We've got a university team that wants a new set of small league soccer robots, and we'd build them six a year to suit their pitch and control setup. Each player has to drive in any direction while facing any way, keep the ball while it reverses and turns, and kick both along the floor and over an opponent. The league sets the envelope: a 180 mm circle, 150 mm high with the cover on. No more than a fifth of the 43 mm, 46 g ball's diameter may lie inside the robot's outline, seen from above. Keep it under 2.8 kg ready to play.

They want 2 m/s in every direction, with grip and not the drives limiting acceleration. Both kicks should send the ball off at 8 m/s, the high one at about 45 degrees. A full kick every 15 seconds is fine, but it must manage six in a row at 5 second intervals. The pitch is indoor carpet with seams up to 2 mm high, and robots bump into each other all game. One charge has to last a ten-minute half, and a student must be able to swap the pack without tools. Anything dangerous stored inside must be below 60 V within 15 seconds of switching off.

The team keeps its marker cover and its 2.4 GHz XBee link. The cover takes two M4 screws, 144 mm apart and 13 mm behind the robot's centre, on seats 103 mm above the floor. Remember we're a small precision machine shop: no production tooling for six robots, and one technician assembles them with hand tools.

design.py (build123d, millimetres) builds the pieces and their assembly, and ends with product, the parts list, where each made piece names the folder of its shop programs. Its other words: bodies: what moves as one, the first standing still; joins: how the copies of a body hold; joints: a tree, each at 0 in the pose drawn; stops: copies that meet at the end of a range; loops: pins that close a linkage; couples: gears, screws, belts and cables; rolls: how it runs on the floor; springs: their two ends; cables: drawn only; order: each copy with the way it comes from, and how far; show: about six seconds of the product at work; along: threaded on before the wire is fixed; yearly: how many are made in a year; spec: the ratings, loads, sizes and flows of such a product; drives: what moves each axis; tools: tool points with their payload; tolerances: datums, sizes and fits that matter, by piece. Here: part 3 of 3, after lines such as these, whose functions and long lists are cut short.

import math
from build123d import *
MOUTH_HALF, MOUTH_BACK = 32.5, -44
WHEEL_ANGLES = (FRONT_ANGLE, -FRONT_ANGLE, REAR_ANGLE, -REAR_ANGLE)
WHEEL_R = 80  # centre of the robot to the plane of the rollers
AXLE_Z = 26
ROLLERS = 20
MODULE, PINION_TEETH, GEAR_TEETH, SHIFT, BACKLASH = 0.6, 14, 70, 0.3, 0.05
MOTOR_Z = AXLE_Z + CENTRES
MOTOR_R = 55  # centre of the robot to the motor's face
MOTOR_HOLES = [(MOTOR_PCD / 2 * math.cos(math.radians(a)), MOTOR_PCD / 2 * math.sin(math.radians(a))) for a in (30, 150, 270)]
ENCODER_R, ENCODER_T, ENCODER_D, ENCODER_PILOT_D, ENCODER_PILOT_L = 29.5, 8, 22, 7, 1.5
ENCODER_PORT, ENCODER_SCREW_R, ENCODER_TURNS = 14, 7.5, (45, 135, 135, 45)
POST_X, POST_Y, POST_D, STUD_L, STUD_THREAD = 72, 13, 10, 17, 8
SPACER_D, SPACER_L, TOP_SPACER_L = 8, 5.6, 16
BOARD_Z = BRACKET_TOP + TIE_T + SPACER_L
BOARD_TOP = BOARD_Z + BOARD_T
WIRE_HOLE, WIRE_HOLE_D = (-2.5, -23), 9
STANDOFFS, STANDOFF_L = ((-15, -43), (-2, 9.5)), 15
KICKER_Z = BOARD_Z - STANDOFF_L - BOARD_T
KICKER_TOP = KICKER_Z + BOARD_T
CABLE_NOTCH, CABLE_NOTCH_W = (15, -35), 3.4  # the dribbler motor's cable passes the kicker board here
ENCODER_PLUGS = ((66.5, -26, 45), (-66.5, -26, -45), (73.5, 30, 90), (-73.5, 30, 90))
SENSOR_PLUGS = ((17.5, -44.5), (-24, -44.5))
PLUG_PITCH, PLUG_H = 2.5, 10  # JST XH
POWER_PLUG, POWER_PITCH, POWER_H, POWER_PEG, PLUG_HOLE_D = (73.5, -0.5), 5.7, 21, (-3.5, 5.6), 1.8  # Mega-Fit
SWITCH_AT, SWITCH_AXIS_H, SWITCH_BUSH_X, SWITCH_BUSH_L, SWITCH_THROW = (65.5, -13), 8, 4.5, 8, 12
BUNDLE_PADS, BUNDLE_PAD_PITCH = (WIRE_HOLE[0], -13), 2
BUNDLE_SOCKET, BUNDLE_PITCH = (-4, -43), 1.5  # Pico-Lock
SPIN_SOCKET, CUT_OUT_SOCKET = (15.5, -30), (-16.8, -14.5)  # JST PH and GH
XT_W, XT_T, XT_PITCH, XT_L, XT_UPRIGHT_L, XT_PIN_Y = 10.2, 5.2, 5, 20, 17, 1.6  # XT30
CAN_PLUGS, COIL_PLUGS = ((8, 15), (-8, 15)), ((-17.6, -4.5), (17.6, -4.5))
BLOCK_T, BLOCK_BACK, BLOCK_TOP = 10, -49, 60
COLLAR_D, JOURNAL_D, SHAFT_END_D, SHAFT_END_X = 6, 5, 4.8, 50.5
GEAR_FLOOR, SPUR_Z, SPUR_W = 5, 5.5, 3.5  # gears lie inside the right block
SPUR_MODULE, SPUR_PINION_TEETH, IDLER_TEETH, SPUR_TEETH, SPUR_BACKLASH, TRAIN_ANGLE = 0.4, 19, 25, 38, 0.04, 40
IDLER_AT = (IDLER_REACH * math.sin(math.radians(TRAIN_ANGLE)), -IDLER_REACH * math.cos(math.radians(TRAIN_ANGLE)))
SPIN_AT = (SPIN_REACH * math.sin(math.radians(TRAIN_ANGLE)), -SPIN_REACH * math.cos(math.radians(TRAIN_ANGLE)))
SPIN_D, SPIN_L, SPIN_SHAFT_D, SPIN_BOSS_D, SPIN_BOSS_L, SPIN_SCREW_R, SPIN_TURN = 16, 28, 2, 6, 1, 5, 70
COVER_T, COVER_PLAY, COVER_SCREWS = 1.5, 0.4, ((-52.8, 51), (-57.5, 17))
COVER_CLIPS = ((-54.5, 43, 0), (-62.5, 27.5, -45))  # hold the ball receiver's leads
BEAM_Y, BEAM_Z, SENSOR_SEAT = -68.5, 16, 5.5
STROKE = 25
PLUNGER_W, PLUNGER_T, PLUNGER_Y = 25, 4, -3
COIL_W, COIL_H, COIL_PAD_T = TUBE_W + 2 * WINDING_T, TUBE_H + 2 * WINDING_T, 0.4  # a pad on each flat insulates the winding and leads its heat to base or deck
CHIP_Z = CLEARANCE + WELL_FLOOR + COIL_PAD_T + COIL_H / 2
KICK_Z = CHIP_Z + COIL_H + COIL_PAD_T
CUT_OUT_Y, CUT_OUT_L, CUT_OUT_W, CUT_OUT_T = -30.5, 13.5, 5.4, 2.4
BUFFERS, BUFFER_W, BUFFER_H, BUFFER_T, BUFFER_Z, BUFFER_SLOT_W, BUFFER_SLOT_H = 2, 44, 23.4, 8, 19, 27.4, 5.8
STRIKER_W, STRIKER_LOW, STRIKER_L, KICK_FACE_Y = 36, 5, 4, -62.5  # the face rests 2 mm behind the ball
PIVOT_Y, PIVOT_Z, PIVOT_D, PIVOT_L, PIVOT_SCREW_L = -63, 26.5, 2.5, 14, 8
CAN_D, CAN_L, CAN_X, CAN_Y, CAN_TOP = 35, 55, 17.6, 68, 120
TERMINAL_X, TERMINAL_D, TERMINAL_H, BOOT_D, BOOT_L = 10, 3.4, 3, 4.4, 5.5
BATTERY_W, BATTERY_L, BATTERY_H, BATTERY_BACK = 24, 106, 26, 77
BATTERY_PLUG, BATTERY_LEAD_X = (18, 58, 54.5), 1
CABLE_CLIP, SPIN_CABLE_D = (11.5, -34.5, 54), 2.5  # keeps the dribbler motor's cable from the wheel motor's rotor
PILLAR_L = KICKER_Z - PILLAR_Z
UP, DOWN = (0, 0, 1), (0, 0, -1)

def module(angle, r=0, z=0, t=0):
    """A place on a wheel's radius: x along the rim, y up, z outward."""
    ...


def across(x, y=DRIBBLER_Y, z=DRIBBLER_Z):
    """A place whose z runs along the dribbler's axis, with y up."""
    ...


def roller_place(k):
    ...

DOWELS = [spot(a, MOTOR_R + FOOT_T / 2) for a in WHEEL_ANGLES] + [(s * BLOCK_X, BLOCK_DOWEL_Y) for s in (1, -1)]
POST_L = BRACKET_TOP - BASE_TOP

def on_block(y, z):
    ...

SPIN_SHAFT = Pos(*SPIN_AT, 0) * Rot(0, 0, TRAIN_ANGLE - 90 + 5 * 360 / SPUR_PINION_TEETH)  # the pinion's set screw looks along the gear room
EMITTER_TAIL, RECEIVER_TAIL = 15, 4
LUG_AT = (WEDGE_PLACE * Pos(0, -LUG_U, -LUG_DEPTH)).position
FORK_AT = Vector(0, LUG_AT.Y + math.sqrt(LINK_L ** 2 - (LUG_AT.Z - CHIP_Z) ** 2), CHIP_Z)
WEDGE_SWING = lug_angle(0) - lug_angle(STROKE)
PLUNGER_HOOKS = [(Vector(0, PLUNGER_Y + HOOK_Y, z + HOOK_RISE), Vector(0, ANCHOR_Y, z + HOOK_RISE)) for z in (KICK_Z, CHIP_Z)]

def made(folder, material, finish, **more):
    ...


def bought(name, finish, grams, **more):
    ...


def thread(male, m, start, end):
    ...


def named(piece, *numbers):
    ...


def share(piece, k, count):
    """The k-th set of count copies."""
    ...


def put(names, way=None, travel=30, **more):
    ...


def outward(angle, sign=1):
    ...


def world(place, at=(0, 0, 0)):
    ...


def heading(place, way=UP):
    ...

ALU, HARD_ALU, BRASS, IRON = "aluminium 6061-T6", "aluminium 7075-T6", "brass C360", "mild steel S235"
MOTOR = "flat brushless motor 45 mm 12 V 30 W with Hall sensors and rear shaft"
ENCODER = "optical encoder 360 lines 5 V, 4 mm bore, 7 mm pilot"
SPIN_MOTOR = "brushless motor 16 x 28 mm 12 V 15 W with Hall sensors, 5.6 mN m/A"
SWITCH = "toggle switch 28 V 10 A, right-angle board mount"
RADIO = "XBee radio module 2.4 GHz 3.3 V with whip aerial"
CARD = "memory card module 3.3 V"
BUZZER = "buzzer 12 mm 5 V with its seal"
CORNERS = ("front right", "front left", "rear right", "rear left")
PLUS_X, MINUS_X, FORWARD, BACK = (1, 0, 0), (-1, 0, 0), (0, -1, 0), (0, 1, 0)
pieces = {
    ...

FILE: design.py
    "Ring axle": made("ring_axle", "stainless spring steel 301", "steel", flexible=True),
    "Hub washer": made("hub_washer", ALU, "aluminium"),
    "Encoder mount": made("encoder_mount", ALU, "aluminium"),
    "Right block": made("right_block", ALU, "aluminium"),
    "Left block": made("left_block", ALU, "aluminium"),
    "Dribbler shaft": made("dribbler_shaft", "steel C45", "steel"),
    "Dribbler roller": made("dribbler_roller", "rubber NBR", "#2b2e31 rubber"),
    "Dribbler gear": made("dribbler_gear", BRASS, "brass"),
    "Idler gear": made("idler_gear", BRASS, "brass"),
    "Gear cover": made("gear_cover", "PA12", "#b4b7b9 plastic"),
    "Dribbler pinion": made("dribbler_pinion", BRASS, "brass"),
    "Idler bush": made("idler_bush", "stainless steel 303", "steel"),
    "Chip wedge": made("chip_wedge", HARD_ALU, "aluminium"),
    "Coil former": made("coil_former", "phenolic laminate", "#a8793c plastic"),
    "Front coil plate": made("front_coil_plate", IRON, "zinc steel"),
    "Rear coil plate": made("rear_coil_plate", IRON, "zinc steel"),
    "Buffer": made("buffer", "rubber NBR", "black rubber"),
    "Plunger": made("plunger", IRON, "blackened steel"),
    "Kick pusher": made("kick_pusher", HARD_ALU, "aluminium"),
    "Chip pusher": made("chip_pusher", HARD_ALU, "aluminium"),
    "Chip link": made("chip_link", "phosphor bronze", "bronze"),
    "Spring post": made("spring_post", ALU, "aluminium"),
    "Tail block": made("tail_block", ALU, "aluminium"),
    "Return pad": made("return_pad", "rubber NBR", "black rubber"),
    "Shelf": made("shelf", ALU, "aluminium"),
    "Battery deck": made("battery_deck", ALU, "aluminium"),
    "Battery box": made("battery_box", "PA12", "#2a2a2c plastic"),
    "Battery cushion": made("battery_cushion", "foam", "black foam"),
    "Post": made("post", ALU, "aluminium", threads=[thread(True, 4, (0, 0, POST_L + STUD_L), (0, 0, POST_L + STUD_L - STUD_THREAD))]),
    "Tie plate": made("tie_plate", ALU, "aluminium"),
    "Board spacer": made("board_spacer", ALU, "aluminium"),
    "Top spacer": made("top_spacer", ALU, "aluminium", threads=[thread(False, 4, (0, 0, 0), (0, 0, TOP_SPACER_L))]),
    "Main board": made("main_board", "FR4", "#0f5ea8 plastic"),
    "Kicker board": made("kicker_board", "FR4", "#1f6b35 plastic"),
    "Motor stator": bought(MOTOR, "aluminium", 48, threads=[thread(False, 3, (x, y, 0), (x, y, -4.2)) for x, y in MOTOR_HOLES]),
    "Motor hall board": bought(MOTOR, "black plastic", 2),
    "Motor rotor": bought(MOTOR, "steel", 38),
    "Front motor ribbon": bought("flat motor cable 11 ways 3 A, 120 mm", "#c97a1c plastic", 0.6, flexible=True),
    "Rear motor ribbon": bought("flat motor cable 11 ways 3 A, 100 mm", "#c97a1c plastic", 0.5, flexible=True),
    "Left rear motor ribbon": bought("flat motor cable 11 ways 3 A, 100 mm, left", "#c97a1c plastic", 0.5, flexible=True),
    "Encoder case": bought(ENCODER, "black plastic", 5, threads=[thread(False, 2, (0, s * ENCODER_SCREW_R, 0), (0, s * ENCODER_SCREW_R, 5)) for s in (1, -1)]),
    "Encoder disc": bought(ENCODER, "black plastic", 0.3, material="PC"),
    "Wheel bearing inner": {"bought": "BEARING 608"},
    "Wheel bearing outer": {"bought": "BEARING 608"},
    "Retaining ring": bought("retaining ring DIN 472 22x1", "blackened steel", 0.9, material="spring steel", flexible=True),
    "Roller tyre": {"bought": "ORING 7x2", "finish": "#34373a rubber"},  # drawn stretched on its roller
    "Dribbler motor": bought(SPIN_MOTOR, "black paint", 25, threads=[thread(False, 2, (s * SPIN_SCREW_R, 0, 0), (s * SPIN_SCREW_R, 0, -4)) for s in (1, -1)]),
    "Dribbler rotor": bought(SPIN_MOTOR, "steel", 6),
    "Dribbler bearing inner": bought("ball bearing MR105ZZ 5x10x4", "steel", 0.4),
    "Dribbler bearing outer": bought("ball bearing MR105ZZ 5x10x4", "steel", 0.9),
    "Idler bearing inner": bought("ball bearing MR74ZZ 4x7x2.5", "steel", 0.13),
    "Idler bearing outer": bought("ball bearing MR74ZZ 4x7x2.5", "steel", 0.2),
    "Block tape": bought("insulating tape, 7 x 22", "black plastic", 0.04, material="PVC"),
    "Ball emitter": bought("infrared emitter 3 mm 20 mA, sleeved leads", "#55595e plastic", 0.5),
    "Ball receiver": bought("infrared phototransistor 3 mm", "black plastic", 0.2),
    "Coil": bought("solenoid winding, enamelled copper wire 0.6 mm class 200, 5 layers of 50 turns, 1.2 ohm, taped, 250 V pulse", "copper", 48, material="copper"),
    "Coil pad": bought("self-adhesive insulating thermal pad, silicone on glass cloth 0.4 mm, 4 kV", "#8c9094 rubber", 1, material="silicone"),
    "Coil cut-out": bought("thermal cut-out 70 C, normally closed, insulated, with leads", "white plastic", 0.5),
    "Plunger spring": bought("tension spring 0.4 x 4.4, free length 22, 0.12 N/mm", "steel", 0.5, material="spring steel", flexible=True),
    "Hook sleeve": bought("spacer sleeve M2, 3 x 3", "brass", 0.08, material=BRASS),
    "Battery": bought("lithium polymer battery pack 4S 14.8 V 1500 mAh 25C with protection and thermistor, 106 x 26 x 24", "#1747b0 plastic", 145),
    "Battery plug": bought("XT30 connector 2 ways 30 A, plug with socket", "#e2b81c plastic", 2),
    "Battery strap": bought("hook-and-loop strap 12 mm", "black plastic", 0.8, material="PA6", flexible=True),
    "Capacitor": bought("photoflash capacitor 2200 uF 300 V, 35 x 55", "#14181a plastic", 79),
    "Capacitor plug": bought("XT30 connector 2 ways 500 V, right-angle header with plug", "#e2b81c plastic", 2.2),
    "Coil plug": bought("XT30 connector 2 ways 500 V, upright header with plug", "#e2b81c plastic", 1.8),
    "Red boot": bought("heat-shrink sleeve 600 V, red", "#d8342c plastic", 0.05, material="PVC"),
    "Black boot": bought("heat-shrink sleeve 600 V, black", "black plastic", 0.05, material="PVC"),
    "Board rest": bought("self-adhesive nylon board support 6 x 5.6", "black plastic", 0.18, material="PA6"),
    "Upright tie": bought("cable tie 3 x 200", "#dfe3e6 plastic", 0.6, material="PA6", flexible=True),
    "Girth tie": bought("two cable ties 3 x 100, joined", "#dfe3e6 plastic", 0.6, material="PA6", flexible=True),
    "Board pillar": bought("hex standoff M3 x 35, male-female", "brass", 6, material=BRASS, threads=[thread(True, 3, (0, 0, 0), (0, 0, 8)), thread(False, 3, (0, 0, -PILLAR_L), (0, 0, 7 - PILLAR_L))]),
    "Board standoff": bought("hex standoff M3 x 15, male-female", "brass", 2.6, material=BRASS, threads=[thread(True, 3, (0, 0, 0), (0, 0, 6)), thread(False, 3, (0, 0, -STANDOFF_L), (0, 0, 7 - STANDOFF_L))]),
    "Encoder plug": bought("JST XH connector 4 ways, header with plug", "white plastic", 0.8),
    "Sensor plug": bought("JST XH connector 2 ways, header with plug", "#efe9d8 plastic", 0.5),
    "Power plug": bought("Mega-Fit connector 2 ways 23 A, header with plug", "#e4e6e4 plastic", 4),
    "Service socket": bought("JST XH header 6 ways", "white plastic", 0.6),
    "Socket tape": bought("insulating tape", "black plastic", 0.1, material="PVC"),
    "Buzzer": bought(BUZZER, "black plastic", 2),
    "Buzzer seal": bought(BUZZER, "white plastic", 0.02),
    "Switch body": bought(SWITCH, "#c4283c plastic", 2),
    "Switch frame": bought(SWITCH, "nickel", 0.9),
    "Switch leg": bought(SWITCH, "brass", 0.1),
    "Switch lever": bought(SWITCH, "chrome", 0.5),
    "Radio socket": bought("socket strip 10 ways, 2 mm pitch", "black plastic", 0.5),
    "Radio": bought(RADIO, "#1c5596 plastic", 3.5),
    "Radio aerial": bought(RADIO, "black plastic", 0.2),
    "Card module": bought(CARD, "#1a5f9e plastic", 3),
    "Card holder": bought(CARD, "chrome", 2),
    "Dowel": {"bought": "ISO2338 2x8"},
    "Mount dowel": {"bought": "ISO2338 2.5x8"},
    "Pivot pin": bought("hardened dowel pin ISO 8734 2.5 x 14", "steel", 0.53, material="bearing steel 100Cr6"),
    "Link pin": bought("hardened dowel pin ISO 8734 2 x 6", "steel", 0.15, material="bearing steel 100Cr6"),
    "Cross pin": bought("coiled spring pin ISO 8750 1.5 x 20", "steel", 0.18, material="spring steel"),
    # Screws and standoffs in metal go in with medium threadlocker, which is not listed as a join
    "Base screw": {"bought": "ISO10642 M3x10"},
    "Motor screw": {"bought": "ISO10642 M3x6"},
    "Shelf screw": {"bought": "ISO10642 M2.5x8"},
    "Coil plate screw": {"bought": "ISO10642 M4x12"},
    "Tail screw": {"bought": "ISO10642 M4x12"},
    "Hub screw": {"bought": "ISO10642 M4x12", "finish": "zinc steel"},
    "Post screw": {"bought": "ISO10642 M4x12"},
    "Mount screw": {"bought": "ISO10642 M3x25"},
    "Cover screw": {"bought": "ISO10642 M2x6"},
    "Dribbler motor screw": {"bought": "ISO10642 M2x8"},
    "Encoder screw": {"bought": "ISO4762 M2x6"},
    "Hook screw": {"bought": "ISO4762 M2x6"},
    "Card screw": {"bought": "ISO4762 M2x10", "finish": "blackened steel"},
    "Idler screw": {"bought": "ISO4762 M2x8"},
    "Box screw": {"bought": "ISO7380 M3x10"},
    "Deck screw": {"bought": "ISO7380 M3x8"},
    "Tie screw": {"bought": "ISO7380 M3x8"},
    "Board screw": {"bought": "ISO7380 M3x6"},
    "Pinion set screw": {"bought": "ISO4026 M2.5x3"},
    "Dribbler set screw": {"bought": "ISO4026 M2x2"},
    "Pivot set screw": {"bought": "ISO4026 M2x8"},
    "Board nut": {"bought": "ISO4032 M3"},
    "Card nut": {"bought": "ISO4032 M2"},
}

bodies = {
    "chassis": ["Base plate-1"],
    "dribbler": ["Dribbler shaft-1", "Dribbler roller-1", "Dribbler gear-1", *named("Dribbler bearing inner", 1, 2)],
    "idler": ["Idler gear-1", "Idler bearing outer-1"],
    "dribbler rotor": ["Dribbler rotor-1", "Dribbler pinion-1", "Dribbler set screw-1"],
    "kicker": ["Plunger-1", "Kick pusher-1", "Hook sleeve-1", "Hook screw-1", *named("Cross pin", 1, 2)],
    "chipper": ["Plunger-2", "Chip pusher-1", "Link pin-2", "Hook sleeve-2", "Hook screw-2", *named("Cross pin", 3, 4)],
    "link": ["Chip link-1"],
    "wedge": ["Chip wedge-1", "Link pin-1"],
    "switch lever": ["Switch lever-1"],
}
dribbler_axis = lambda at: world(across(0), (*at, MOUTH_HALF))
joints = [
    {"name": "dribbler", "type": "hinge", "on": "chassis", "moves": "dribbler", "at": dribbler_axis((0, 0)), "axis": PLUS_X},
    {"name": "idler", "type": "hinge", "on": "chassis", "moves": "idler", "at": dribbler_axis(IDLER_AT), "axis": PLUS_X},
    {"name": "dribbler rotor", "type": "hinge", "on": "chassis", "moves": "dribbler rotor", "at": dribbler_axis(SPIN_AT), "axis": PLUS_X},
    {"name": "kick", "type": "slide", "on": "chassis", "moves": "kicker", "at": (0, PLUNGER_Y, KICK_Z), "axis": FORWARD, "range": [0, STROKE]},
    {"name": "chip", "type": "slide", "on": "chassis", "moves": "chipper", "at": (0, PLUNGER_Y, CHIP_Z), "axis": FORWARD, "range": [0, STROKE]},
    {"name": "link", "type": "hinge", "on": "chipper", "moves": "link", "at": tuple(FORK_AT), "axis": PLUS_X},
    {"name": "wedge", "type": "hinge", "on": "chassis", "moves": "wedge", "at": (0, PIVOT_Y, PIVOT_Z), "axis": MINUS_X, "range": [0, math.ceil(10 * WEDGE_SWING) / 10]},
    {"name": "main switch", "type": "hinge", "on": "chassis", "moves": "switch lever", "axis": UP, "range": [0, 2 * SWITCH_THROW], "holds_by": ["Switch lever-1", "Switch frame-1"],
     "at": (SWITCH_AT[0] + SWITCH_BUSH_X + SWITCH_BUSH_L - 2, SWITCH_AT[1], BOARD_TOP + SWITCH_AXIS_H)},
]
couples = [{"follows": "idler", "drive": "dribbler", "ratio": -SPUR_TEETH / IDLER_TEETH, "between": ["Idler gear-1", "Dribbler gear-1"]},
           {"follows": "dribbler rotor", "drive": "idler", "ratio": -IDLER_TEETH / SPUR_PINION_TEETH, "between": ["Dribbler pinion-1", "Idler gear-1"]}]
# A motor's peak is what its driver's current limit gives. A solenoid's figures are the mean and the peak of one pulse, not a steady force
# A full kick leaves 115 J in its coil, 6 K. The pads shed that in 15 s; six kicks may follow each other at 5 s, and at 70 C the coil's cut-out stops the charger.
drives = [{"joint": "dribbler", "by": ["Dribbler motor-1", "Dribbler rotor-1"], "rated": 0.013, "peak": 0.022, "speed": 60000},
          {"joint": "kick", "by": ["Coil-1", "Plunger-1"], "rated": 140, "peak": 190, "speed": 11000},
          {"joint": "chip", "by": ["Coil-2", "Plunger-2"], "rated": 140, "peak": 190, "speed": 11000}]
joins = [
    *[[d, "Base plate-1", "press"] for d in share("Dowel", 0, len(DOWELS))],
    ["Dribbler roller-1", "Dribbler shaft-1", "overmould"], ["Dribbler gear-1", "Dribbler shaft-1", "press"], ["Idler bearing outer-1", "Idler gear-1", "press"],
    *[[f"Dribbler bearing inner-{n}", "Dribbler shaft-1", "press"] for n in (1, 2)],
    ["Dribbler bearing outer-1", "Right block-1", "press"], ["Dribbler bearing outer-2", "Left block-1", "press"],
    ["Pivot pin-1", "Right block-1", "press"], ["Ball receiver-1", "Right block-1", "glue"], ["Ball emitter-1", "Left block-1", "glue"], ["Block tape-1", "Right block-1", "glue"],
    *[[*share("Coil former", k, 2), "glue"] for k in (0, 1)], *[[f"Coil-{k + 1}", half, "linked"] for k in (0, 1) for half in share("Coil former", k, 2)],
    # The chip link presses the pusher up against its guide. The guide's roof is bedded in the front plate's window with epoxy, so that the steel backs it
    ["Coil former-3", "Front coil plate-1", "glue"],
    ["Coil pad-1", "Base plate-1", "glue"], ["Coil pad-2", "Coil-2", "glue"], ["Coil pad-3", "Coil-1", "glue"], *[[f"Coil cut-out-{n}", f"Coil-{n}", "glue"] for n in (1, 2)],
    ["Buffer-1", "Rear coil plate-1", "glue"], ["Buffer-2", "Buffer-1", "glue"],
    ["Link pin-1", "Chip wedge-1", "press"], ["Link pin-2", "Chip pusher-1", "press"],
    *[[pin, piece, "press"] for k, pusher in enumerate(("Kick pusher-1", "Chip pusher-1")) for pin in share("Cross pin", k, 2) for piece in (f"Plunger-{k + 1}", pusher)],
    *[[pad, "Tail block-1", "glue"] for pad in named("Return pad", 1, 2)], ["Battery cushion-1", "Battery box-1", "glue"], ["Battery plug-1", "Battery box-1", "glue"],
    *[[f"Board rest-{n}", f"Tie plate-{n}", "glue"] for n in (1, 2)],
    *[[f"{colour} boot-{n}", f"Capacitor-{n}", "press"] for colour in ("Red", "Black") for n in (1, 2)],  # shrunk on by heat
    *[[tie, other, "tie"] for n in (1, 2) for tie, other in ((f"Upright tie-{n}", f"Capacitor-{n}"), (f"Upright tie-{n}", "Shelf-1"), ("Girth tie-1", f"Capacitor-{n}"))],
    *[[leg, "Switch body-1", "press"] for leg in named("Switch leg", 1, 2, 3)], ["Card holder-1", "Card module-1", "solder"],
    ["Socket tape-1", "Service socket-1", "glue"], *[["Radio-1", s, "press"] for s in named("Radio socket", 1, 2)],
    *[[part, "Kicker board-1", "solder"] for part in (*named("Capacitor plug", 1, 2), *named("Coil plug", 1, 2))],
]
SOLDERED_ON_TOP = [*share("Encoder plug", 0, 4), "Power plug-1", "Service socket-1", *named("Radio socket", 1, 2)]
joins += [[part, "Main board-1", "solder"] for part in (*SOLDERED_ON_TOP, *named("Sensor plug", 1, 2), "Buzzer-1", *named("Switch leg", 1, 2, 3), "Switch frame-1", "Card module-1")]
RIBBONS = [*named("Front motor ribbon", 1, 2), "Rear motor ribbon-1", "Left rear motor ribbon-1"]
STACK = ["Front coil plate-1", "Rear coil plate-1", *share("Coil former", 0, 4), *named("Coil", 1, 2), *named("Coil pad", 2, 3), *named("Coil cut-out", 1, 2)]
order = [
    put("Base plate-1"), put(share("Dowel", 0, len(DOWELS)), UP, 10), put("Coil pad-1", UP, 8),
    *[{"group": name, "steps": [put(f"Plunger-{n}"), put(f"Hook sleeve-{n}", UP, 8), put(f"Hook screw-{n}", UP, 12), *more]} for n, name, more in (
        (1, "kick plunger", []), (2, "chip plunger", [put("Chip pusher-1", FORWARD, 16), put(named("Cross pin", 3, 4), MINUS_X, 25)]))],
    *[{"group": f"coil {n}", "steps": [put(f"Coil former-{2 * n}"), put(f"Coil former-{2 * n - 1}", UP, 8), put(f"Coil-{n}", in_place="wound"), put(f"Coil pad-{4 - n}", UP, 8),
                                       put(f"Coil cut-out-{n}", MINUS_X, 8)]} for n in (1, 2)],
    {"group": "wedge", "steps": [put("Chip wedge-1"), put("Chip link-1", BACK, 10), put("Link pin-1", MINUS_X, 10)]},
    {"group": "solenoids", "steps": [
        put("Rear coil plate-1"), put("@coil 2", FORWARD, 10), put("@coil 1", FORWARD, 10), put("Front coil plate-1", FORWARD, 10), put("Buffer-1", BACK, 8), put("Buffer-2", BACK, 8),
        # The kick plunger is drawn back out of its coil for the cross pins, and the buffers are glued after that
        put("@kick plunger", BACK, 35), put("Kick pusher-1", FORWARD, 70),
        put(named("Cross pin", 1, 2), MINUS_X, 25, aside={**dict.fromkeys(STACK, (0, -17, 0)), **dict.fromkeys(named("Buffer", 1, 2), (0, 20, 0))}),
        put("@chip plunger", BACK, 80), put("@wedge", FORWARD, 30),
        # The chip plunger is pushed forward for the link's pin
        put("Link pin-2", MINUS_X, 8, aside=dict.fromkeys([*STACK, *named("Buffer", 1, 2)], (0, 10, 0)))]},
    put("@solenoids", UP, 20), put([*named("Base screw", 13, 14), *named("Coil plate screw", 1, 2)], DOWN, 16),
    {"group": "roller", "steps": [put("Dribbler shaft-1"), put("Dribbler roller-1", MINUS_X, 70)]},  # the rubber is moulded on the shaft, not slid on
    {"group": "left block", "steps": [put("Left block-1"), put(["Dribbler bearing outer-2", "Dribbler bearing inner-2"], PLUS_X, 8), put("Ball emitter-1", MINUS_X, 12)]},
    {"group": "idler", "steps": [put("Idler gear-1"), put(["Idler bearing outer-1", "Idler bearing inner-1"], PLUS_X, 6)]},
    {"group": "dribbler", "steps": [
        put("Right block-1"), put("Block tape-1", FORWARD, 5), put(["Dribbler bearing outer-1", "Dribbler bearing inner-1"], MINUS_X, 8), put("Ball receiver-1", PLUS_X, 12),
        put(["Dribbler motor-1", "Dribbler rotor-1"], MINUS_X, 14), put(named("Dribbler motor screw", 1, 2), PLUS_X, 14), put("Dribbler pinion-1", PLUS_X, 10),
        put("Dribbler set screw-1", heading(across(0) * SPIN_SHAFT, BACK), 8),
        put("@roller", MINUS_X, 25), put("Dribbler gear-1", PLUS_X, 18), put("@idler", PLUS_X, 8), put("Idler bush-1", PLUS_X, 8), put("Idler screw-1", PLUS_X, 14),
        put("@left block", MINUS_X, 10)]},
    put("@dribbler", UP, 40), put(named("Base screw", 9, 10, 11, 12), DOWN, 14),
    put("Pivot pin-1", PLUS_X, 16), put("Pivot pin-2", MINUS_X, 16), put("Pivot set screw-1", FORWARD, 10), put("Gear cover-1", PLUS_X, 12), put(named("Cover screw", 1, 2), PLUS_X, 8),
    {"group": "tail", "steps": [put("Tail block-1"), put(named("Return pad", 1, 2), FORWARD, 8)]},
    put("@tail", BACK, 15), put(named("Tail screw", 1, 2), DOWN, 16),
    put("Spring post-1", UP, 30), put("Base screw-15", DOWN, 14), put(named("Plunger spring", 1, 2), in_place="opened"),
    put("Battery deck-1", UP, 40), put(named("Deck screw", 1, 2), UP, 12),
    {"group": "battery box", "steps": [put("Battery box-1"), put("Battery cushion-1", BACK, 115), put("Battery plug-1", BACK, 22)]},
    put("@battery box", UP, 40), put(named("Board pillar", 1, 2), UP, 12),
]

for k, (corner, angle) in enumerate(zip(CORNERS, WHEEL_ANGLES)):
    n, hub, out, inward = k + 1, module(angle, WHEEL_R, AXLE_Z), outward(angle), outward(angle, -1)
    wheel, rotor = f"{corner} wheel", f"{corner} rotor"
    rim_rollers, tyres, dowels = share("Rim roller", k, ROLLERS), share("Roller tyre", k, ROLLERS), share("Mount dowel", k, 2)
    bodies[wheel] = [f"{piece}-{n}" for piece in ("Wheel body", "Wheel gear", "Wheel bearing outer", "Retaining ring", "Ring axle")]
    bodies[rotor] = [f"{piece}-{n}" for piece in ("Motor rotor", "Pinion", "Pinion set screw", "Encoder disc")]
    joints += [{"name": wheel, "type": "hinge", "on": "chassis", "moves": wheel, "at": world(hub), "axis": out},
               {"name": rotor, "type": "hinge", "on": "chassis", "moves": rotor, "at": world(module(angle, MOTOR_R, MOTOR_Z)), "axis": out}]
    for j, pair in enumerate(zip(rim_rollers, tyres)):
        name, place = f"{corner} roller {j + 1}", hub * roller_place(j)
        bodies[name] = list(pair)
        joints.append({"name": name, "type": "hinge", "on": wheel, "moves": name, "at": world(place), "axis": heading(place)})
        joins.append([pair[1], pair[0], "snap"])
    couples.append({"follows": rotor, "drive": wheel, "ratio": -GEAR_TEETH / PINION_TEETH, "between": [f"Pinion-{n}", f"Wheel gear-{n}"]})
    drives.append({"joint": wheel, "by": [f"Motor stator-{n}", f"Motor rotor-{n}"], "rated": 0.25, "peak": 0.37, "speed": 5200})
    joins += [[f"Wheel gear-{n}", f"Wheel body-{n}", "press"], [f"Wheel bearing outer-{n}", f"Wheel body-{n}", "press"],
              [f"Encoder disc-{n}", f"Motor rotor-{n}", "press"], [RIBBONS[k], f"Motor hall board-{n}", "solder"], *[[d, f"Motor bracket-{n}", "press"] for d in dowels]]
    order += [
        {"group": f"{corner} rollers", "steps": [put(rim_rollers), put(tyres, in_place="opened")]},
        {"group": wheel, "steps": [put(f"Wheel body-{n}"), put(f"@{corner} rollers", inward, 20), put(f"Ring axle-{n}", in_place="threaded"), put(f"Wheel gear-{n}", inward, 10),
                                   put([f"Wheel bearing outer-{n}", f"Wheel bearing inner-{n}"], inward, 20), put(f"Retaining ring-{n}", inward, 12)]},
        {"group": f"{corner} encoder", "steps": [put(f"Encoder mount-{n}"), put([f"Encoder case-{n}", f"Encoder disc-{n}"], out, 10), put(share("Encoder screw", k, 2), inward, 10)]},
        {"group": f"{corner} drive", "steps": [
            put(f"Motor bracket-{n}"), put(dowels, inward, 6), put([f"Motor stator-{n}", f"Motor hall board-{n}", f"Motor rotor-{n}"], inward, 25), put(share("Motor screw", k, 3), out, 12),
            put(f"Pinion-{n}", out, 20), put(f"Pinion set screw-{n}", heading(hub, MINUS_X), 8), put(f"@{corner} encoder", inward, 12), put(f"Mount screw-{n}", inward, 28)]},
        put(f"@{corner} drive", UP, 80), put(share("Base screw", k, 2), DOWN, 14), put(f"@{wheel}", out, 25), put(f"Hub washer-{n}", out, 8), put(f"Hub screw-{n}", out, 16),
    ]

order += [
    put(named("Post", 1, 2), UP, 80), put(named("Post screw", 1, 2), DOWN, 16), put(named("Tie plate", 1, 2), UP, 25), put(share("Tie screw", 0, 8), UP, 12),
    put(named("Board spacer", 1, 2), UP, 20), put(named("Board rest", 1, 2), UP, 8),
    put(RIBBONS, in_place="threaded"),  # each ribbon comes soldered to its motor, and is only led to its socket here
    {"group": "kicker board", "steps": [
        put("Kicker board-1"), put(named("Capacitor plug", 1, 2), UP, 8), put(named("Coil plug", 1, 2), DOWN, 8), put(named("Board standoff", 1, 2), UP, 10), put(named("Board screw", 1, 2), DOWN, 10)]},
    put("@kicker board", UP, 60), put(named("Board screw", 3, 4), UP, 12),
    put("Shelf-1", UP, 30), put(named("Shelf screw", 1, 2), UP, 12), put("Capacitor-1", UP, 40), put("Capacitor-2", UP, 40), put(named("Upright tie", 1, 2), in_place="tied"),
    put("Girth tie-1", in_place="tied"), put([*named("Red boot", 1, 2), *named("Black boot", 1, 2)], UP, 8),
    {"group": "main board", "steps": [
        put("Main board-1"), put(SOLDERED_ON_TOP, UP, 10), put(named("Sensor plug", 1, 2), DOWN, 10), put(["Buzzer-1", "Buzzer seal-1"], UP, 10), put("Socket tape-1", UP, 10),
        put(["Switch body-1", "Switch frame-1", "Switch lever-1", *named("Switch leg", 1, 2, 3)], UP, 20), put(["Card module-1", "Card holder-1"], UP, 10),
        put("Card screw-1", UP, 14), put("Card nut-1", DOWN, 6)]},
    put("@main board", UP, 50), put(named("Board nut", 1, 2), UP, 14), put(named("Top spacer", 1, 2), UP, 20), put(["Radio-1", "Radio aerial-1"], UP, 10),
    put("Battery-1", BACK, 120), put("Battery strap-1", BACK, 15), put(named("Box screw", 1, 2), BACK, 12),
]


def cable(d, colour, start, points, end):
    """start and end are (place, direction); the points between are on the chassis too."""
    run = [Vector(p) for p in (start[0], *points, end[0])]
    ways = [Vector(start[1]), *[(b - a).normalized() + (c - b).normalized() for a, b, c in zip(run, run[1:], run[2:])], Vector(end[1])]
    return {"d": d, "finish": f"{colour} plastic", "through": [["chassis", tuple(p), tuple(w.normalized())] for p, w in zip(run, ways)]}


def u_turn(start, end, way):
    """Points on the half circle from start to end that bulges that way."""
    middle, arm = (Vector(start) + Vector(end)) / 2, (Vector(start) - Vector(end)) / 2
    return [middle + arm * math.cos(a) + Vector(way) * arm.length * math.sin(a) for a in (math.pi / 4, math.pi / 2, 3 * math.pi / 4)]


GREY, RED, BLACK, PINK, WHITE, GREEN, YELLOW = "#9a9c9a", "#d8342c", "#141414", "#d9487c", "#eeeeea", "#1f8a5c", "#d9c431"
ENCODER_RUNS = (
    [(56, -26, 106), (42, -24, 107), (26, -26, 104), (18, -37, 100), (22, -50, 95), (34, -59, 90), (49, -60, 84), (63, -54, 80), (72, -42, 77), (70, -25, 73), (63, -8, 71), (47, -1, 70)],
    [(-50, -21, 107), (-34, -20, 108), (-20, -27, 106), (-14, -40, 102), (-18, -54, 96), (-30, -63, 89), (-46, -63, 83), (-63, -54, 79), (-72, -42, 76), (-70, -25, 73), (-63, -8, 71), (-47, -1, 70)],
    [(64, 14, 107), (54, 2, 107), (42, -3, 105), (28, 1, 104), (16, 11, 103), (13, 26, 103), (20, 42, 101), (33, 52, 90), (46, 55, 76), (61, 44, 70), (63, 24, 69), (50, 8, 70)],
    [(-62, 24, 106), (-48, 14, 106), (-32, 6, 106), (-17, 11, 107), (-11, 25, 107), (-18, 39, 106), (-33, 45, 104), (-50, 48, 102.5), (-63, 50.5, 98.5), (-69.5, 51.5, 88), (-69, 44.5, 75), (-64, 22.5, 70), (-49, 9.5, 69)],
)

# Electrics.
# 14.8 V from the battery, 18 A with every limit reached at once: battery plug (30 A), red and black pair, power plug (23 A), 20 A blade fuse, P-channel switch, supply plane of the main board.
#   The toggle switch is the stop: it works that transistor's gate, and so cuts all drives.
#   Wheel motors: one L6235 each, by the amber ribbons, which carry the Hall signals too. The limit of 3.3 A is a peak of starting: the wheels slip at about 1.1 A.
#   Dribbler motor: a fifth L6235 under the main board (limited to 2 A), by one eight-core cable.
#   Kicker board: 2.2 A through its own 4 A fuse, and three control lines, by the five-wire bundle.
# 249 V from the kicker board's boost converter, with a second cut-off at 270 V: a plug and a red and a black lead for each 300 V capacitor.
#   Each coil has an IGBT, whose pulse the board ends after 20 ms at most, a plug, and a cut-out in the charger's enable line.
#   Whenever the battery's voltage is gone, the board dumps the capacitors: under 60 V in 10 s. The red lamp at its front edge shows the charge.
# 5 V, 0.4 A from a regulator: encoders by the grey cables (read through dividers), Hall sensors, buzzer, and the ball barrier by the pink and black pairs.
# 3.3 V, 0.2 A from a regulator: FPGA, radio and card module.
cables = []
for angle, turn, (x, y, plug_turn), run in zip(WHEEL_ANGLES, ENCODER_TURNS, ENCODER_PLUGS, ENCODER_RUNS):
    port = module(angle, ENCODER_R + ENCODER_T / 2, MOTOR_Z) * Rot(0, 0, turn)
    along = (Vector(run[1]) - Vector(run[0])).normalized()
    cables.append(cable(4, GREY, (run[0], along), run[1:], (world(port, (ENCODER_PORT, 0, 0)), heading(port, MINUS_X))))
    for j, colour in enumerate((BLACK, RED, GREEN, WHITE)):
        pin = world(Pos(x, y, BOARD_TOP) * Rot(0, 0, plug_turn), ((j - 1.5) * PLUG_PITCH, 0, PLUG_H - 2))
        cables.append(cable(1.1, colour, (pin, UP), [], (Vector(run[0]) + Vector(0, (j // 2 - 0.5) * 1.4, (j % 2 - 0.5) * 1.4), along)))

for colour, side, run in (
        (BLACK, -1, [(17, 50, 55), (13, 43, 64), (4.5, 42.5, 70), (-3.7, 51, 79), (-4.5, 53, 90), (-4.5, 53, 108), (-4, 49.5, 118), (2, 42, 125), (22, 32, 127), (45, 20, 127), (67, 8, 124)]),
        (RED, 1, [(16.5, 50.5, 59.5), (12.5, 46.5, 64), (4, 47.5, 71), (-0.5, 53.5, 80), (-1.2, 55, 90), (-1.5, 55, 108), (-0.5, 52, 118.5), (5, 45.5, 125.5), (24, 35.5, 127), (47, 23.5, 127), (69, 12, 123)])):
    x, y, z = Vector(BATTERY_PLUG) + Vector(0, 0, side * XT_PITCH / 2)
    cables.append(cable(3.2, colour, ((x, y, z), FORWARD), run, ((POWER_PLUG[0], POWER_PLUG[1] + side * POWER_PITCH / 2, BOARD_TOP + POWER_H - 3), DOWN)))
    cables.append(cable(2.8, colour, ((BATTERY_LEAD_X, BATTERY_BACK, z), BACK), u_turn((BATTERY_LEAD_X, y + XT_L, z), (x, y + XT_L, z), BACK), ((x, y + XT_L, z), FORWARD)))

for side, (plug_x, plug_y), drops in zip((1, -1), CAN_PLUGS, ((12.5, 16), (-22, -19))):
    for colour, pole, drop_x in zip((RED, BLACK), (-1, 1), drops):
        x, pin_x = side * CAN_X + pole * TERMINAL_X, plug_x + pole * XT_PITCH / 2
        front_x = (x + 2 * drop_x) / 3
        run = [*u_turn((x, CAN_Y, CAN_TOP + TERMINAL_H), (front_x, 48, CAN_TOP + TERMINAL_H), UP), (front_x, 47.8, 119), (drop_x, 47.7, 98), (drop_x, 47.8, 90.5), (drop_x, 48.4, 84),
               ((2 * drop_x + pin_x) / 3, 45, 76.3)]
        cables.append(cable(2.4, colour, ((x, CAN_Y, CAN_TOP + TERMINAL_H), UP), run, ((pin_x, plug_y + XT_L, KICKER_TOP + XT_T / 2), FORWARD)))

for (x, plug_y), z in zip(COIL_PLUGS, (KICK_Z, CHIP_Z)):
    side = math.copysign(1, x)
    for y in (plug_y - XT_PITCH / 2, plug_y + XT_PITCH / 2):
        run = [(side * (COIL_W / 2 + 3.5), y, z + height) for height in (5, 14)]
        cables.append(cable(1, "#b3642c", ((side * COIL_W / 2, y, z), (side, 0, 0)), run, ((x, y, KICKER_Z - XT_UPRIGHT_L), UP)))

cut_out_lead = lambda z: (-(COIL_W + CUT_OUT_T) / 2, CUT_OUT_Y + CUT_OUT_L, z)
cables.append(cable(0.9, WHITE, (cut_out_lead(CHIP_Z + 1), BACK), [(-18.1, -13.5, (CHIP_Z + KICK_Z) / 2)], (cut_out_lead(KICK_Z - 1), FORWARD)))
for z, dy, run in ((KICK_Z + 1, -0.6, [(-18.1, -13.8, 29.5), (-18, -14.5, 40)]), (CHIP_Z - 1, 0.6, [(-18.1, -11.8, 15.5), (-18, -12, 30)])):
    cables.append(cable(0.9, WHITE, (cut_out_lead(z), BACK), run, ((CUT_OUT_SOCKET[0], CUT_OUT_SOCKET[1] + dy, KICKER_Z - 4), UP)))

clipped = lambda offset: [world(across(MOUTH_HALF + BLOCK_T + COVER_T + 0.75) * Pos(*on_block(y, z)) * Rot(0, 0, turn), (offset, along, 0)) for y, z, turn in COVER_CLIPS for along in (2, -2)]
SENSOR_RUNS = (
    (PINK, 0, -1, [(16, -49.7, 71.5), (13, -52, 63), (7.5, -54.5, 58), (7, -61, 54.5), (16, -63, 56), (26, -60, 60), (33, -57.5, 61), (39.5, -55.5, 61.7), (44, -54.5, 60), (45, -54, 54), *clipped(0.7), (46, -66.7, 19.5)]),
    (BLACK, 0, 1, [(18.5, -49.7, 71.5), (16, -54.5, 62), (9, -60, 56.5), (8.5, -66, 53.5), (15, -69, 55), (26, -62, 60), (33, -59, 61), (39.5, -57, 61.7), (44, -56, 60), (45, -55.5, 54), *clipped(-0.7), (46, -68, 19.7)]),
    (PINK, 1, -1, [(-22.5, -49.5, 68), (-10, -52, 59), (-9, -58, 55), (-16, -60.5, 56), (-26, -59.5, 60), (-33, -59.7, 61), (-42, -61, 61.3), (-46.5, -62.5, 55), (-48.5, -65, 44), (-50.5, -69.7, 27.3), (-55.4, -68.7, 18.2)]),
    (BLACK, 1, 1, [(-21, -49.8, 71), (-9, -53, 59), (-8, -60, 54), (-16, -62, 55), (-26, -58, 60), (-33, -58.2, 61), (-42, -59.5, 61.3), (-46.5, -61, 55), (-48.5, -63.5, 44), (-51.5, -68.9, 27.6), (-56.3, -67.8, 18.4)]),
)
for colour, which, pole, run in SENSOR_RUNS:
    side, tail = ((1, RECEIVER_TAIL), (-1, EMITTER_TAIL))[which]
    start = (SENSOR_PLUGS[which][0] + pole * PLUG_PITCH / 2, SENSOR_PLUGS[which][1], BOARD_Z - PLUG_H + 2)
    cables.append(cable(1.3, colour, (start, DOWN), run, ((side * (MOUTH_HALF + SENSOR_SEAT + tail), BEAM_Y + pole * side * -0.7, BEAM_Z), (-side, 0, 0))))

# The bundle is soldered under the main board, threaded through the hole, and then gets its flat plug
for j, colour in enumerate((WHITE, BLACK, GREEN, YELLOW, RED)):
    dx, (socket_x, socket_y) = j - 2, BUNDLE_SOCKET
    pad, hole = (BUNDLE_PADS[0] + BUNDLE_PAD_PITCH * dx, BUNDLE_PADS[1], BOARD_Z), (WIRE_HOLE[0] + 1.4 * dx, WIRE_HOLE[1], BOARD_Z)
    run = [*u_turn(pad, hole, DOWN), hole, (-3 + 1.4 * dx, -25.5, 92), (-3.5 + 1.5 * dx, -33, 96), (-5 + 1.7 * dx, -46, 96.5), (-7 + 1.8 * dx, -53, 88), (-5 + 1.6 * dx, -53, 77)]
    cables.append(cable(1.3, colour, (pad, DOWN), run, ((socket_x + BUNDLE_PITCH * dx, socket_y - 3, KICKER_TOP + 1), BACK)))

cables.append(cable(SPIN_CABLE_D, "#8f9bb3", (world(across(MOUTH_HALF - SPIN_L + 3), (SPIN_AT[0] + SPIN_D / 2 * 0.6, SPIN_AT[1] + SPIN_D / 2 * 0.8, 0)), (0, 0.45, 0.9)),
                    [(10.5, -36.2, 42), *[Vector(CABLE_CLIP) + Vector(0, 0, dz) for dz in (-3, 3)], (*CABLE_NOTCH, KICKER_Z)], ((SPIN_SOCKET[0], SPIN_SOCKET[1] - 3, BOARD_Z - 6), UP)))

product = {
    "name": "Small size league soccer robot",
    "yearly": 6,
    "pieces": pieces,
    "bodies": bodies,
    "joins": joins,
    "joints": joints,
    "couples": couples,
    "drives": drives,
    "loops": [{"between": ["link", "wedge"], "at": tuple(LUG_AT), "axis": PLUS_X}],
    "stops": [{"joint": joint, "at": at, "between": [f"Plunger-{n}", stop]} for n, joint in ((1, "kick"), (2, "chip")) for at, stop in ((0, "Return pad-1"), (STROKE, f"Buffer-{BUFFERS}"))],
    "springs": [{"copy": f"Plunger spring-{n}", "from": [body, tuple(near)], "to": ["chassis", tuple(far)]} for n, body, (near, far) in zip((1, 2), ("kicker", "chipper"), PLUNGER_HOOKS)],
    "rolls": {"along": FORWARD, "wheels": [[f"{corner} wheel", *share("Roller tyre", k, ROLLERS)] for k, corner in enumerate(CORNERS)]},
    "tools": [{"on": "Kick pusher-1", "at": (0, KICK_FACE_Y, KICK_Z), "payload_kg": 0.046}],
    "tolerances": {"Dribbler shaft": {"features": [{"at": (JOURNAL_D / 2, 0, MOUTH_HALF + SPUR_Z), "size": "h6"}]}},
    "cables": cables,
    "order": order,
    "show": [{"move": {"roll": 160, "dribbler": 1440}, "seconds": 2}, {"move": {"kick": STROKE}, "seconds": 0.3}, {"move": {"kick": 0}, "seconds": 0.6},
             {"move": {"roll": 0, "dribbler": 2880}, "seconds": 2}, {"move": {"chip": STROKE}, "seconds": 0.4}, {"move": {"chip": 0}, "seconds": 0.7}],
    "spec": {"grams": 2500, "volts": 14.8},
}
